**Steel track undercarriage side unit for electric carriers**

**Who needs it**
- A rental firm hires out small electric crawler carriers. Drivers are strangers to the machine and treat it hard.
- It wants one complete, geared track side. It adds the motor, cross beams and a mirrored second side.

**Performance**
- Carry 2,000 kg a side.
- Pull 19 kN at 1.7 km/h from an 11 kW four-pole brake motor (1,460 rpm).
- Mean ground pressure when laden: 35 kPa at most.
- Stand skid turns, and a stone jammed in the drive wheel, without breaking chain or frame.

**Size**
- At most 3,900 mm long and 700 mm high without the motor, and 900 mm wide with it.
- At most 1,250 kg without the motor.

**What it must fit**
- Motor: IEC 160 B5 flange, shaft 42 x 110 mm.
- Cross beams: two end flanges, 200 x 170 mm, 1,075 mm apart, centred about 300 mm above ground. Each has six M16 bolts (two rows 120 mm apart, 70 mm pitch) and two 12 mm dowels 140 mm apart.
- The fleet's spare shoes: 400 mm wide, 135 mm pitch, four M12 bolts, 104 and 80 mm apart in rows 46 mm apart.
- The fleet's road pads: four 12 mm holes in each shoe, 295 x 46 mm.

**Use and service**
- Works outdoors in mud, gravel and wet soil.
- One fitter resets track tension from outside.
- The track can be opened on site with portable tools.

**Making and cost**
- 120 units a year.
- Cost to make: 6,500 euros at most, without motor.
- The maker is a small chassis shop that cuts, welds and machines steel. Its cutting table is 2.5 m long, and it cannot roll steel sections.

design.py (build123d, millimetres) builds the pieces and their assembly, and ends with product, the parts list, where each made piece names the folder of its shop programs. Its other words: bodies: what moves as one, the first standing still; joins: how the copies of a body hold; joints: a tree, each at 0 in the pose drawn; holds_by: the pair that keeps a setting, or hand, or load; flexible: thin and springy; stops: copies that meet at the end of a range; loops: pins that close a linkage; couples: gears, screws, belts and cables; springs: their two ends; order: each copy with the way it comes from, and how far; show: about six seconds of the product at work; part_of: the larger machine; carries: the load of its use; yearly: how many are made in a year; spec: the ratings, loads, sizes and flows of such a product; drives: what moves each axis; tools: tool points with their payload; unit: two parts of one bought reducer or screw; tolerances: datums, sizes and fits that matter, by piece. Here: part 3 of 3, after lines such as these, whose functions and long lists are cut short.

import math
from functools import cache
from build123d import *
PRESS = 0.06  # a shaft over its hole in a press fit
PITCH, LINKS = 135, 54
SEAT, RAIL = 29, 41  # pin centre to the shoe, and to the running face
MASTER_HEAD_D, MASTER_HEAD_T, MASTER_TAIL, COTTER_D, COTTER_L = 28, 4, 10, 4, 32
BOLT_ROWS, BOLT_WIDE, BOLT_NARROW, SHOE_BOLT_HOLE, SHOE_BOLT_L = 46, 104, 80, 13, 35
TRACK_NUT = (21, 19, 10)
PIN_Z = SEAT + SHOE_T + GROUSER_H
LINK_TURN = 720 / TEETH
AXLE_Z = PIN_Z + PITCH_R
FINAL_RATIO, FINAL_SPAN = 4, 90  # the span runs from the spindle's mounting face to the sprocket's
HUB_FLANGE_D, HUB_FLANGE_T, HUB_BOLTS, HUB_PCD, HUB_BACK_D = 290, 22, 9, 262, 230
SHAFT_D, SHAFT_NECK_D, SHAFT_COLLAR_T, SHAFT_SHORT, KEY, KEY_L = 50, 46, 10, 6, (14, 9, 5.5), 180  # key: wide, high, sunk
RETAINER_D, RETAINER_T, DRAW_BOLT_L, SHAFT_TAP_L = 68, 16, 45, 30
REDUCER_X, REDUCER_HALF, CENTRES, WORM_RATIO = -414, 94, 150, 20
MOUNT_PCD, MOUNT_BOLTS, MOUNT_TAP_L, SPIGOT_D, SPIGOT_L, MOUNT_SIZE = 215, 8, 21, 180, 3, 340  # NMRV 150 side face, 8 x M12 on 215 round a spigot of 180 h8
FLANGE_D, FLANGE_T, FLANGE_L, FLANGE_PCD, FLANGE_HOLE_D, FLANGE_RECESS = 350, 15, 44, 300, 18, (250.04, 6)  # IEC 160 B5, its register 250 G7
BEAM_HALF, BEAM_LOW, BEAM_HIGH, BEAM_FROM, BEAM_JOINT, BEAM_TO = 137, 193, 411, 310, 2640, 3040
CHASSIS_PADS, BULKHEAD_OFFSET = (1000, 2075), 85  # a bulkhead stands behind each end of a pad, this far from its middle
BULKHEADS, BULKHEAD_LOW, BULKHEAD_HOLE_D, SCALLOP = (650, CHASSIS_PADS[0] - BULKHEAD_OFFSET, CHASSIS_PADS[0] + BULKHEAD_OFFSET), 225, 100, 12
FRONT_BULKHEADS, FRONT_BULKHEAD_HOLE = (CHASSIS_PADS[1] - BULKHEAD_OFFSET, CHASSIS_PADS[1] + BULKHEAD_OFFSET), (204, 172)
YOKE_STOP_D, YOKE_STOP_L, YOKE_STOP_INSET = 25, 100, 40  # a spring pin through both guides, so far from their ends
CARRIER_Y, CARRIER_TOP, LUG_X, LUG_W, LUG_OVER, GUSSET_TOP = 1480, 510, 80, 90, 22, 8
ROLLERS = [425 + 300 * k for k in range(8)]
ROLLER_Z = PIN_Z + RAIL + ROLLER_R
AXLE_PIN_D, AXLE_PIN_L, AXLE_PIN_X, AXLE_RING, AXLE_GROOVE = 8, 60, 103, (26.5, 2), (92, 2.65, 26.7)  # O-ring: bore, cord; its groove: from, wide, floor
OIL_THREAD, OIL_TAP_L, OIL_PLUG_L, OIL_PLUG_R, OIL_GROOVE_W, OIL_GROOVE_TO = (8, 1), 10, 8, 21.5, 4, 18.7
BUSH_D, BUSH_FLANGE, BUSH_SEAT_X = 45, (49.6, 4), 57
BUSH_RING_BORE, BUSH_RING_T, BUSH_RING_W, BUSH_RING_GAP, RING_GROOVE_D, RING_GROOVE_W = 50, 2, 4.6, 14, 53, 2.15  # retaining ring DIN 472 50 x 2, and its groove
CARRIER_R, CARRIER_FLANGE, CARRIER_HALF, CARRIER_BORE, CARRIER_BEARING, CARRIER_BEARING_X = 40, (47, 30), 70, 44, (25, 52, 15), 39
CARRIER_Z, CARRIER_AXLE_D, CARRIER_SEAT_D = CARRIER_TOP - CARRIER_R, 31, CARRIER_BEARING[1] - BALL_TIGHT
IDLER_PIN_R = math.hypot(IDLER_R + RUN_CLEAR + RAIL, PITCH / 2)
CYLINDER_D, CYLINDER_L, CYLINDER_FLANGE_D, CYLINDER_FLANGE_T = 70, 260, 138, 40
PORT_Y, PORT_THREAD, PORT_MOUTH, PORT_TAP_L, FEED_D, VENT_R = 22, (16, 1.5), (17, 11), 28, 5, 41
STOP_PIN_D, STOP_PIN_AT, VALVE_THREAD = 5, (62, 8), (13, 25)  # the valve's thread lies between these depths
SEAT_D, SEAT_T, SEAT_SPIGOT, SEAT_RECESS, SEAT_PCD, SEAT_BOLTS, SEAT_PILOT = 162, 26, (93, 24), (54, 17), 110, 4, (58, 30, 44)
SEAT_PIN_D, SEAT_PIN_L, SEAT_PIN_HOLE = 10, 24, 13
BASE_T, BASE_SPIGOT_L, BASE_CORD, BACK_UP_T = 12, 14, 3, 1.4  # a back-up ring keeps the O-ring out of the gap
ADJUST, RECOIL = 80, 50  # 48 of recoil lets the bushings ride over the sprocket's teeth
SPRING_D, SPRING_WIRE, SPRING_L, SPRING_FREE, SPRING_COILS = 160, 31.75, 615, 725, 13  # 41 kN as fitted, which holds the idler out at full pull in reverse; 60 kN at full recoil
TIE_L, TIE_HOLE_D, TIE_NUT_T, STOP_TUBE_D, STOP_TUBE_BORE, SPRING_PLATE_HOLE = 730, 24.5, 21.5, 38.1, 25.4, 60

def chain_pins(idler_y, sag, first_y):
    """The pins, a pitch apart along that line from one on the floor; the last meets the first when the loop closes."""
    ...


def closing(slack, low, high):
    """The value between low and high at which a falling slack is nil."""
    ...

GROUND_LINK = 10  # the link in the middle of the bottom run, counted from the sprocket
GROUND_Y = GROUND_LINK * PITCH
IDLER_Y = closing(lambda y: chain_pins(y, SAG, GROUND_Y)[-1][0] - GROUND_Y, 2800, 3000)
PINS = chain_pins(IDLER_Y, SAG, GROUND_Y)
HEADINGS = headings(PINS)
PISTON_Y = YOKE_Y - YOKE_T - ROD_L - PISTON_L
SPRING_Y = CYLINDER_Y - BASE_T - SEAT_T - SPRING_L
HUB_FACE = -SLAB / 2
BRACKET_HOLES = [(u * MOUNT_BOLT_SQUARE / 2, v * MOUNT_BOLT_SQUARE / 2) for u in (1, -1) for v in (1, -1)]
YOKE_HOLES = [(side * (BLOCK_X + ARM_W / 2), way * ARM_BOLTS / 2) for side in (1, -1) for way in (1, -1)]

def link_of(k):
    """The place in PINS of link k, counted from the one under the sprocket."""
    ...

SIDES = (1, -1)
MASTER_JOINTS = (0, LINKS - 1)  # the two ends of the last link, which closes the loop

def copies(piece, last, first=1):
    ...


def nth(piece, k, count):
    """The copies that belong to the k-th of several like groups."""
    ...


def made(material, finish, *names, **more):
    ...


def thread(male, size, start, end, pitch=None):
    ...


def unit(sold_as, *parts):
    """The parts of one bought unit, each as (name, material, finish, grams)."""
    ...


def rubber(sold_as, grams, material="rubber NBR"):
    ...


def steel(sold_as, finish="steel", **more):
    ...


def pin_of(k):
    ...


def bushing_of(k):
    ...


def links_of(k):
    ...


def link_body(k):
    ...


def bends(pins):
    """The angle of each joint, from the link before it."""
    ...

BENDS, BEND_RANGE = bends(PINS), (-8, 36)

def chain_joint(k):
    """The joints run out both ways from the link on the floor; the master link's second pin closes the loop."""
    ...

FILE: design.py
def track_at(travel, adjust=0.0):
    """The pose after the beam has run this far on its track; the top run's sag takes up what is slack."""
    first, idler = GROUND_Y - travel, IDLER_Y + adjust
    sag = closing(lambda s: chain_pins(idler, s, first)[-1][0] - first, 0, 80)
    turned = -travel / PITCH * LINK_TURN * FINAL_RATIO * WORM_RATIO
    return {"worm": turned, "adjust": adjust, **{f"pin {k}": round(bend - BENDS[k], 4) for k, bend in enumerate(bends(chain_pins(idler, sag, first))) if k}}


def put(names, way, travel, **more):
    return {"put": [names] if isinstance(names, str) else names, "from": list(way), "travel": travel, **more}


def wheel_seals(k, ring_no):
    """A wheel's two face seals have a turning ring (0) and a standing one (1) each: the two rings, then their rubber torics."""
    return [name for piece in ("Face seal", "Toric") for name in nth(piece, k, 4)[ring_no::2]]


RIGHT, LEFT, AHEAD, BEHIND, ABOVE, BELOW = (1, 0, 0), (-1, 0, 0), (0, 1, 0), (0, -1, 0), (0, 0, 1), (0, 0, -1)
IDLER_NO = len(ROLLERS)


def axle_fittings(k):
    return [name for piece in ("Axle O-ring", "Axle pin", "Oil plug") for name in nth(piece, k, 2)]


def holders_of(k):
    return nth("Roller cover", k, 2) if k < IDLER_NO else copies("Slide block", 2)


def hubs_of(k):
    """What holds a wheel's right-hand bush and seal, and its left-hand ones."""
    return nth("Roller half", k, 2) if k < IDLER_NO else 2 * ["Idler-1"]


def wheel_steps(k):
    """The wheel is filled with oil through one plug's hole, while the air leaves by the other's."""
    right, left = hubs_of(k)
    steps = [{"put": [left]}, *([put(right, RIGHT, 20)] if right != left else []), put(f"Wheel axle-{k + 1}", RIGHT, 200)]
    for n, (way, inside) in enumerate(((RIGHT, LEFT), (LEFT, RIGHT))):
        ring_name, pin, plug = axle_fittings(k)[n::2]
        holder = f"holder {2 * k + n + 1}"
        steps += [put(name, way, 120) for name in (nth("Wheel bush", k, 2)[n], nth("Bush ring", k, 2)[n], wheel_seals(k, 0)[n::2], ring_name)]
        steps += [{"group": holder, "steps": [{"put": [holders_of(k)[n]]}, put(wheel_seals(k, 1)[n::2], inside, 20)]}, put(f"@{holder}", way, 60), put(pin, ABOVE, 70), put(plug, way, 20)]
    return steps


def outward(k, distance=1):
    a = math.radians(HEADINGS[link_of(k)])
    return [0, distance * math.sin(a), -distance * math.cos(a)]


def link_steps(k):
    """One stroke of the track press: pin and seals at the last bushing, a new bushing, and a link onto both from each side."""
    seals = nth("Chain seal", k, 2)
    pair = [put(bushing_of(k), RIGHT, 130), *(put(name, way, 50) for name, way in zip(links_of(k), (RIGHT, LEFT)))]
    if k in MASTER_JOINTS:
        rings = (seals, nth("Master spacer", MASTER_JOINTS.index(k), 2))
        return [*pair, *({"put": [name], "path": [[-side * 20, 0, 0], outward(k, 60)]} for names in rings for name, side in zip(names, SIDES))]
    return [put(pin_of(k), RIGHT, 130), put(seals[0], RIGHT, 30), put(seals[1], LEFT, 30), *pair]


def shoe_steps(k):
    nuts = nth("Track nut", k, 4)
    return [put(nuts[:2], RIGHT, 40), put(nuts[2:], LEFT, 40), put(f"Shoe-{k + 1}", outward(k), 60), put(nth("Shoe bolt", k, 4), outward(k), 60)]


PAYLOAD = 2000
UNDER_ROLLERS, ON_IDLER = 20, 24  # the links that are laid out first; a link whose shoe is clear of both neighbours
GREY, BLUE, BLACK = "#3b4249 paint", "#134a94 paint", "#2b2c2e paint"
TRACK = "#5a5a5e paint"
BULKHEAD_COPIES = [*copies("Bulkhead", len(BULKHEADS)), *copies("Front bulkhead", len(FRONT_BULKHEADS))]
WELDS = [("Top plate-1", other) for other in ("Outer side-1", "Inner side-1", *copies("Nose plate", 2), "End plate-1", *copies("Carrier lug", 2), *copies("Carrier gusset", 4), *copies("Top weld", 2))]
WELDS += [(side, other) for side in ("Outer side-1", "Inner side-1") for other in ("End plate-1", "Spring plate-1", *BULKHEAD_COPIES, *copies("End stiffener", 2))]
WELDS += [("Top plate-1", other) for other in BULKHEAD_COPIES]
WELDS += [*(("End plate-1", stiffener) for stiffener in copies("End stiffener", 2)), *(("Inner side-1", pad) for pad in copies("Chassis pad", 2))]
WELDS += [(side, f"{other}-{k + 1}") for k, side in enumerate(("Outer side-1", "Inner side-1")) for other in ("Nose plate", "Roller flange", "Flange weld", "Top weld")]
WELDS += list(zip(copies("Roller flange", 2), copies("Flange weld", 2)))
WELDS += [(side, guide) for k, side in enumerate(("Outer side-1", "Inner side-1")) for guide in nth("Idler guide", k, 2)]
WELDS += [(f"{plate}-{k + 1}", other) for k in (0, 1) for plate, piece in (("Nose plate", "Idler guide"), ("Nose plate", "Nose rib"), ("Carrier lug", "Carrier gusset")) for other in nth(piece, k, 2)]
WELDS += [("End plate-1", "Drive bracket-1"), *((plate, rib) for plate in ("End plate-1", "Drive bracket-1") for rib in copies("Bracket rib", 2))]
WELDS += [*(("Mount tube-1", other) for other in ("Reducer plate-1", "Mount flange-1", "Mount weld-1")), ("Reducer plate-1", "Mount weld-1")]
PRESSED = [(link, other) for k in range(LINKS) for link in links_of(k) for other in (pin_of(k), bushing_of(k))]
PRESSED += [pair for k in range(IDLER_NO + 1) for others in (nth("Wheel bush", k, 2), wheel_seals(k, 0)[2:]) for pair in zip(hubs_of(k), others)]
PRESSED += [pair for k in range(IDLER_NO + 1) for holder, seal, pin in zip(holders_of(k), wheel_seals(k, 1)[2:], nth("Axle pin", k, 2))
            for pair in ((holder, seal), (holder, pin), (f"Wheel axle-{k + 1}", pin))]
PRESSED += [pair for k in (1, 2) for pair in (("Carrier roller-1", f"Carrier bearing outer-{k}"), ("Carrier roller-1", f"Carrier seal-{k}"), (f"Master pin-{k}", f"Spring pin-{k}"))]
PRESSED += [("Grease cylinder-1", "Wiper-1"), ("Grease cylinder-1", "Valve stop pin-1"), ("Rear seat-1", "Seat pin-1")]
PRESSED += [(guide, f"Yoke stop-{k + 1}") for k in (0, 1) for guide in nth("Idler guide", k, 2)]
REDUCER_CASE, REDUCER_OUTPUT = ["Reducer housing-1", "Motor flange-1", "Worm cap-1", "Breather-1", "Drain plug-1", "Level plug-1"], ["Hollow shaft-1", "Wheel rim-1"]

product = {
    "name": "Steel crawler side unit with worm reducer",
    "yearly": 120,
    "part_of": "electric crawler chassis",
    "drives": [],  # sold without a motor, cables or controller: the buyer's brake motor goes on the empty flange
    "pieces": {
        **made("alloy steel 42CrMo4", TRACK, "Shoe"),
        **made("alloy steel 42CrMo4", BLACK, "Left link", "Right link", "Roller half", "Carrier roller", "Sprocket", "Idler"),
        **made("alloy steel 42CrMo4", "steel", "Drive shaft", "Wheel axle"),
        **made("alloy steel 42CrMo4", "blackened steel", "Track pin", "Master pin"),
        **made("case-hardening steel 16MnCr5", "blackened steel", "Track bushing", "Master bushing"),
        **made("structural steel S355", GREY, "Outer side", "Inner side", "Nose plate", "Nose rib", "Top plate", "End plate", "Roller flange", "Bulkhead", "Front bulkhead", "Spring plate",
               "Chassis pad", "Idler guide", "End stiffener", "Drive bracket", "Bracket rib", "Carrier lug", "Carrier gusset", "Mount flange", "Mount tube", "Reducer plate", "Outer plate"),
        **made("structural steel S355", BLACK, "Slide block", "Yoke bar"),
        **made("structural steel S355", "steel", "Stop tube"),
        **made("steel C45", "steel", "Master spacer", "Carrier axle", "Push rod", "Piston"),

        **made("steel C45", "blackened steel", "Retainer", "Carrier cap", "Cylinder base", "Spring seat", "Rear seat"),
        **made("spring steel", BLACK, "Recoil spring"),
        **made("ductile iron", BLACK, "Roller cover", "Grease cylinder"),
        **made("phosphor bronze", "bronze", "Wheel bush"),
        **unit(f"worm gear reducer NMRV 150, {WORM_RATIO}:1, input IEC 160 B5 for 11 kW, hollow output 50, filled with oil",
               ("Reducer housing", "cast iron", BLUE, 48800), ("Motor flange", "cast iron", BLUE, 12000), ("Worm", "case-hardening steel 16MnCr5", "steel", 5300),
               ("Hollow shaft", "steel C45", "steel", 11000), ("Wheel rim", "phosphor bronze", "bronze", 6750), ("Worm cap", "rubber NBR", "#33322f rubber", 60),
               ("Breather", "brass C360", "chrome", 40), ("Drain plug", "steel C45", "steel", 15), ("Level plug", "brass C360", "brass", 35)),
        **unit(f"planetary final drive for tracks, {FINAL_RATIO}:1, 9000 N m, 110 kN on the hub, toothed input sleeve, floating face seal, filled with oil",
               ("Final drive spindle", "ductile iron", BLACK, 20500), ("Final drive hub", "ductile iron", BLACK, 33500), ("Final drive sun", "case-hardening steel 16MnCr5", "steel", 3750)),
        **{name: {"bought": f"MAG filler wire ISO 14341 G3Si1, laid as {laid}", "material": "structural steel S355", "finish": GREY}
           for name, laid in (("Flange weld", "a fillet"), ("Top weld", "a corner seam"), ("Mount weld", "a ring fillet"))},
        # The shoe bolts are class 12.9 track bolts; the other bolts and cap screws are class 10.9, and go in with thread-locking compound
        **{name: {"bought": size, "finish": "blackened steel"} for name, size in (
            ("Shoe bolt", f"ISO4017 M12x{SHOE_BOLT_L}"), ("Roller bolt", "ISO4017 M12x35"), ("Carrier bolt", "ISO4017 M12x30"), ("Yoke bolt", "ISO4017 M12x70"),
            ("Cylinder bolt", "ISO4017 M12x70"), ("Hub bolt", "ISO4017 M16x45"), ("Spindle bolt", "ISO4017 M16x55"), ("Bracket bolt", "ISO4017 M16x50"),
            ("Tie nut", "ISO4032 M24"), ("Rod screw", "ISO4762 M16x60"), ("Piston stud", "ROD M12x30"))},
        "Mount bolt": {"bought": "ISO4017 M12x30"}, "Draw bolt": {"bought": f"ISO4017 M16x{DRAW_BOLT_L}"},
        "Track nut": steel("square track nut M12, class 12", "blackened steel", threads=[thread(False, 12, 0, TRACK_NUT[2])]),
        "Tie bolt": steel(f"long hexagon bolt M24 x {TIE_L}, fully threaded, class 10.9", "blackened steel", threads=[thread(True, 24, 0, -TIE_L)]),
        **{name: {"bought": f"slotted spring pin ISO 8752 {d} x {length}", "material": "spring steel", "finish": "blackened steel"}
           for name, d, length in (("Spring pin", COTTER_D, COTTER_L), ("Axle pin", AXLE_PIN_D, AXLE_PIN_L), ("Valve stop pin", STOP_PIN_D, CYLINDER_FLANGE_T),
                                   ("Seat pin", SEAT_PIN_D, SEAT_PIN_L), ("Yoke stop", YOKE_STOP_D, YOKE_STOP_L))},
        "Bush ring": {"bought": f"retaining ring for bores DIN 472 {BUSH_RING_BORE} x {BUSH_RING_T}", "material": "spring steel", "finish": "blackened steel"},
        "Drive key": steel(f"parallel key DIN 6885 A 14 x 9 x {KEY_L}"),
        "Oil plug": steel("taper socket plug DIN 906 M8 x 1", threads=[thread(True, OIL_THREAD[0], 0, -OIL_PLUG_L, OIL_THREAD[1])]),
        "Carrier shim": steel("pack of shim rings DIN 988 25 x 35"),
        "Grease valve": steel("track adjuster grease valve M16 x 1.5, with check ball and seat cone", "zinc steel",
                              threads=[thread(True, PORT_THREAD[0], -VALVE_THREAD[0], -VALVE_THREAD[1], PORT_THREAD[1])]),
        "Face seal": {"bought": "half of a floating face seal 38 x 54", "material": "cast iron", "finish": "steel", "grams": 45},
        "Toric": rubber("half of a floating face seal 38 x 54", 5),
        **unit("ball bearing 6205-2RS, 25 x 52 x 15, sealed and greased for life",
               ("Carrier bearing inner", "bearing steel 100Cr6", "steel", 40), ("Carrier bearing outer", "bearing steel 100Cr6", "steel", 90)),
        "Carrier seal": rubber("lip seal 35 x 52 x 7", 12),
        "Chain seal": rubber("polyurethane track seal with lip, 21.5 x 35.5 x 3.7", 2, "TPU"),
        "Cup seal": rubber("U-cup piston seal 40 x 50 x 8", 5, "TPU"), "Wiper": rubber("metal-cased rod wiper 50 x 60 x 7", 15),
        "Wear band": {"bought": "split wear band 47 x 50 x 10", "material": "acetal (POM)", "finish": "white plastic", "flexible": True},
        "Axle O-ring": {"bought": "ORING 26.5x2"}, "Base O-ring": {"bought": "ORING 45x3"},
        "Back-up ring": {"bought": f"scarf-cut back-up ring 45.2 x 50 x {BACK_UP_T}, for 400 bar", "material": "PTFE", "finish": "white plastic", "flexible": True},
    },
    # The link in the middle of the bottom run lies still on the floor, and the beam runs over it.
    "bodies": {
        **{f"link {k + 1}": link_body(k) for k in sorted(range(LINKS), key=lambda k: k != GROUND_LINK)},
        "beam": [*dict.fromkeys(name for pair in WELDS for name in pair), *copies("Wheel axle", IDLER_NO), *copies("Roller cover", 2 * IDLER_NO), *copies("Roller bolt", 4 * IDLER_NO),
                 *(name for k in range(IDLER_NO) for name in (*wheel_seals(k, 1), *axle_fittings(k))), "Carrier axle-1", *copies("Yoke stop", 2), "Rear seat-1", "Seat pin-1", "Recoil spring-1",
                 *(name for piece in ("Carrier bearing inner", "Carrier cap", "Carrier shim", "Carrier bolt") for name in copies(piece, 2)),
                 "Final drive spindle-1", *copies("Spindle bolt", MOUNT_BOLTS), *copies("Bracket bolt", len(BRACKET_HOLES)), "Outer plate-1", *copies("Mount bolt", 2 * MOUNT_BOLTS), *REDUCER_CASE],
        "sprocket": ["Sprocket-1", "Final drive hub-1", *copies("Hub bolt", HUB_BOLTS)],
        "shaft": [*REDUCER_OUTPUT, "Drive shaft-1", "Drive key-1", "Retainer-1", "Draw bolt-1", "Final drive sun-1"],
        "worm": ["Worm-1"],
        "adjuster": ["Grease cylinder-1", "Wiper-1", "Cylinder base-1", "Back-up ring-1", "Base O-ring-1", "Grease valve-1", "Valve stop pin-1", *copies("Cylinder bolt", SEAT_BOLTS), "Spring seat-1",
                     "Tie bolt-1", "Stop tube-1", *copies("Tie nut", 3)],
        "yoke": ["Yoke bar-1", *copies("Slide block", 2), *copies("Yoke bolt", len(YOKE_HOLES)), "Rod screw-1", "Push rod-1", "Piston stud-1", "Piston-1", "Cup seal-1", *copies("Wear band", 2),
                 f"Wheel axle-{IDLER_NO + 1}", *wheel_seals(IDLER_NO, 1), *axle_fittings(IDLER_NO)],
        "idler": ["Idler-1", *nth("Wheel bush", IDLER_NO, 2), *nth("Bush ring", IDLER_NO, 2), *wheel_seals(IDLER_NO, 0)],
        "carrier roller": ["Carrier roller-1", *copies("Carrier bearing outer", 2), *copies("Carrier seal", 2)],
        **{f"roller {k + 1}": [*hubs_of(k), *nth("Wheel bush", k, 2), *nth("Bush ring", k, 2), *wheel_seals(k, 0)] for k in range(IDLER_NO)},
    },
    # The welds are MAG fillets, and butt welds at the nose plates. The torics are squeezed in by hand, behind their lips
    "joins": [*([*pair, "weld"] for pair in (*WELDS, *map(hubs_of, range(IDLER_NO)))), *([*pair, "press"] for pair in PRESSED),
              *([*pair, "snap"] for k in range(IDLER_NO + 1) for pair in zip(nth("Bush ring", k, 2), hubs_of(k)))],
    "joints": [
        # The beam rolls along the rails of the bottom run, between the rollers' flanges. The run is endless; the range is what this link stays on the floor for
        {"name": "travel", "type": "slide", "on": f"link {GROUND_LINK + 1}", "moves": "beam", "at": [0, GROUND_Y, PIN_Z + RAIL], "axis": list(AHEAD), "range": [-GROUND_Y, GROUND_Y - PITCH]},
        {"name": "sprocket", "type": "hinge", "on": "beam", "moves": "sprocket", "at": [HUB_FACE, 0, AXLE_Z], "axis": list(RIGHT)},
        {"name": "shaft", "type": "hinge", "on": "beam", "moves": "shaft", "at": [REDUCER_X, 0, AXLE_Z], "axis": list(RIGHT)},
        {"name": "worm", "type": "hinge", "on": "beam", "moves": "worm", "at": [REDUCER_X, 0, AXLE_Z + CENTRES], "axis": list(BEHIND)},
        {"name": "recoil", "type": "slide", "on": "beam", "moves": "adjuster", "at": [0, SPRING_Y, AXLE_Z], "axis": list(AHEAD), "range": [-RECOIL, 0]},
        # Grease pushes the piston out, and holds it there behind the valve's check ball. The taut chain ends the stroke, later as it wears; if it parts, the yoke stops catch the slide blocks
        {"name": "adjust", "type": "slide", "on": "adjuster", "moves": "yoke", "at": [0, PISTON_Y, AXLE_Z], "axis": list(AHEAD), "range": [-ADJUST, 0], "holds_by": "load"},
        {"name": "idler", "type": "hinge", "on": "yoke", "moves": "idler", "at": [0, IDLER_Y, AXLE_Z], "axis": list(RIGHT)},
        {"name": "carrier roller", "type": "hinge", "on": "beam", "moves": "carrier roller", "at": [0, CARRIER_Y, CARRIER_Z], "axis": list(RIGHT)},
        *({"name": f"roller {k + 1}", "type": "hinge", "on": "beam", "moves": f"roller {k + 1}", "at": [0, y, ROLLER_Z], "axis": list(RIGHT)} for k, y in enumerate(ROLLERS)),
        *(chain_joint(k) for k in (*range(GROUND_LINK + 1, LINKS), *range(GROUND_LINK, 0, -1))),
    ],
    "loops": [{"between": [f"link {LINKS}", "link 1"], "at": [0, *PINS[link_of(0)]], "axis": list(RIGHT)}],
    "stops": [{"joint": "recoil", "at": 0, "between": ["Tie nut-2", "Rear seat-1"]}, {"joint": "recoil", "at": -RECOIL, "between": ["Tie nut-1", "Rear seat-1"]},
              {"joint": "adjust", "at": 0, "between": ["Idler-1", f"Right link-{ON_IDLER + 1}"]}, {"joint": "adjust", "at": -ADJUST, "between": ["Piston-1", "Cylinder base-1"]}],
    "couples": [
        {"follows": "shaft", "drive": "worm", "ratio": -1 / WORM_RATIO, "between": ["Wheel rim-1", "Worm-1"], "unit": True},
        {"follows": "sprocket", "drive": "shaft", "ratio": -1 / FINAL_RATIO, "between": ["Final drive hub-1", "Final drive sun-1"], "unit": True},
        {"follows": "travel", "drive": "sprocket", "ratio": -PITCH / LINK_TURN, "between": ["Master bushing-1", "Sprocket-1"]},
        *({"follows": f"roller {k + 1}", "drive": "travel", "friction": True, "between": [hubs_of(k)[0], f"Right link-{y // PITCH + 1}"]} for k, y in enumerate(ROLLERS)),
    ],
    "springs": [{"copy": "Recoil spring-1", "from": ["beam", [0, SPRING_Y, AXLE_Z]], "to": ["adjuster", [0, SPRING_Y + SPRING_L, AXLE_Z]]}],
    "order": [
        {"group": "beam", "steps": [
            {"put": ["Inner side-1"]}, put("Nose plate-2", AHEAD, 20), put(["Spring plate-1", *BULKHEAD_COPIES, *copies("End stiffener", 2)], RIGHT, 20),
            put(nth("Idler guide", 1, 2), RIGHT, 20),
            {"group": "outer side", "steps": [{"put": ["Outer side-1"]}, put("Nose plate-1", AHEAD, 20), put(nth("Idler guide", 0, 2), LEFT, 20)]}, put("@outer side", RIGHT, 60),
            put("Top plate-1", ABOVE, 20), put(copies("Roller flange", 2), BELOW, 20), put([*copies("Flange weld", 2), *copies("Top weld", 2)], ABOVE, 20),
            put(nth("Nose rib", 0, 2), RIGHT, 20), put([*nth("Nose rib", 1, 2), *copies("Chassis pad", 2)], LEFT, 20), put("End plate-1", BEHIND, 20), put("Drive bracket-1", BEHIND, 20),
            put(copies("Bracket rib", 2), RIGHT, 100), put(copies("Carrier lug", 2), ABOVE, 20), put(copies("Carrier gusset", 4), ABOVE, 100)]},
        {"put": ["@beam"]},
        # A press holds the spring down while the two last tie nuts are run on and locked against each other
        {"group": "tensioner", "steps": [
            {"put": ["Spring seat-1"]}, put("Tie bolt-1", AHEAD, TIE_L + 20), put("Stop tube-1", BEHIND, TIE_L), put("Tie nut-1", BEHIND, 220), put("Recoil spring-1", BEHIND, TIE_L),
            put("Rear seat-1", BEHIND, 150), put("Seat pin-1", BEHIND, 30), put("Tie nut-2", BEHIND, 70), put("Tie nut-3", BEHIND, 50),
            {"group": "cylinder", "steps": [
                {"put": ["Cylinder base-1"]}, put("Back-up ring-1", AHEAD, 20), put("Base O-ring-1", AHEAD, 20), put("Grease cylinder-1", AHEAD, 30), put("Wiper-1", AHEAD, 20),
                put("Grease valve-1", RIGHT, 50), put("Valve stop pin-1", AHEAD, 50)]},
            put("@cylinder", AHEAD, 20), put(copies("Cylinder bolt", SEAT_BOLTS), AHEAD, 240),
            {"group": "idler", "steps": [
                *wheel_steps(IDLER_NO),
                {"group": "ram", "steps": [
                    {"put": ["Push rod-1"]}, put("Piston stud-1", BEHIND, 30),
                    {"group": "piston", "steps": [{"put": ["Piston-1"]}, put("Cup seal-1", BEHIND, 40), put("Wear band-1", AHEAD, 50), put("Wear band-2", AHEAD, 30)]},
                    put("@piston", BEHIND, 30), put("Yoke bar-1", AHEAD, 20), put("Rod screw-1", AHEAD, 70)]},
                put("@ram", BEHIND, 30), put(copies("Yoke bolt", len(YOKE_HOLES)), BEHIND, 80)]},
            put("@idler", AHEAD, 200)]},
        put("@tensioner", AHEAD, 1900), put(copies("Yoke stop", 2), ABOVE, 120),
        *({"group": f"roller {k + 1}", "steps": wheel_steps(k)} for k in range(IDLER_NO)),
        *(put(f"@roller {k + 1}", BELOW, 100) for k in range(IDLER_NO)), put(copies("Roller bolt", 4 * IDLER_NO), BELOW, 60),
        {"group": "carrier roller", "steps": [
            {"put": ["Carrier roller-1"]}, put("Carrier axle-1", RIGHT, 160),
            *(put(names, way, 50) for k, way in ((1, RIGHT), (2, LEFT))
              for names in ([f"Carrier bearing inner-{k}", f"Carrier bearing outer-{k}"], f"Carrier seal-{k}", f"Carrier cap-{k}", f"Carrier shim-{k}"))]},
        put("@carrier roller", ABOVE, 100), put("Carrier bolt-1", RIGHT, 60), put("Carrier bolt-2", LEFT, 60),
        put(["Final drive spindle-1", "Final drive hub-1", "Final drive sun-1"], RIGHT, 250), put(copies("Spindle bolt", MOUNT_BOLTS), LEFT, 70),
        {"group": "reducer", "steps": [
            {"put": [*REDUCER_CASE, *REDUCER_OUTPUT, "Worm-1"]},
            {"group": "drive shaft", "steps": [{"put": ["Drive shaft-1"]}, put("Drive key-1", BELOW, 20)]}, put("@drive shaft", RIGHT, 220),
            put("Retainer-1", LEFT, 30), put("Draw bolt-1", LEFT, DRAW_BOLT_L + 10),
            {"group": "mount", "steps": [{"put": ["Reducer plate-1"]}, put("Mount tube-1", RIGHT, 20), put("Mount weld-1", RIGHT, 170), put("Mount flange-1", RIGHT, 20)]},
            put("@mount", RIGHT, 120), put(nth("Mount bolt", 0, MOUNT_BOLTS), RIGHT, 210), put("Outer plate-1", LEFT, 50), put(nth("Mount bolt", 1, MOUNT_BOLTS), LEFT, 45)]},
        put("@reducer", LEFT, 120), put(copies("Bracket bolt", len(BRACKET_HOLES)), RIGHT, 200),
        put("Sprocket-1", RIGHT, 110), put(copies("Hub bolt", HUB_BOLTS), RIGHT, 100),
        {"group": "bottom run", "steps": [step for k in range(UNDER_ROLLERS) for step in link_steps(k)]},
        put("@bottom run", BELOW, 100),
        *(step for k in range(UNDER_ROLLERS, LINKS - 1) for step in link_steps(k)),
        {"group": "master link", "steps": link_steps(LINKS - 1)}, put("@master link", outward(LINKS - 1), 120),
        put(copies("Master pin", 2), LEFT, 150), *(put(f"Spring pin-{n + 1}", outward(k, -1), 40) for n, k in enumerate(MASTER_JOINTS)),
        *(step for k in range(LINKS) for step in shoe_steps((ON_IDLER - k) % LINKS)),
    ],
    "show": [*({"move": track_at(0, -gap), "seconds": 0.15, "steady": True} for gap in (0.5, 2, 4.5, 8, 8, 4.5, 2, 0.5, 0)),
             *({"move": {**track_at(run), "idler": -math.degrees(run / IDLER_PIN_R), "carrier roller": -math.degrees(run / CARRIER_R)}, "seconds": 0.1, "steady": True}
               for run in (k * PITCH / 8 for k in range(1, 49)))],
    "tolerances": {"Wheel bush": {"features": [{"at": [0, (BUSH_D + PRESS) / 2, BUSH_SEAT_X / 2], "size": "h7"}]}},  # so that every bush is tight in its wheel
    "tools": [{"on": "Inner side-1", "at": [-BEAM_HALF, sum(CHASSIS_PADS) / 2, AXLE_Z], "payload_kg": PAYLOAD}],  # midway between the chassis pads
    "carries": [{"on": copies("Chassis pad", 2), "newtons": 10 * PAYLOAD}],
    "spec": {"grams": 1100000,
             "mates": [["Motor flange-1", f"PCD {FLANGE_PCD}"], ["Chassis pad-1", "M16"], ["Chassis pad-2", "M16"]],
             # The buyer's 11 kW four-pole motor, through stages of 86 and 97 per cent, pulls 19 kN at 1.7 km/h: 63 per cent of the laden side's weight.
             # The track slips at about 6000 N m. The worm does not lock itself, so the motor's brake holds the chassis on a slope.
             "loads": [{"joint": "sprocket", "newton_metres": 4800}, {"joint": "shaft", "newton_metres": 1240}, {"joint": "worm", "newton_metres": 72}]},
}
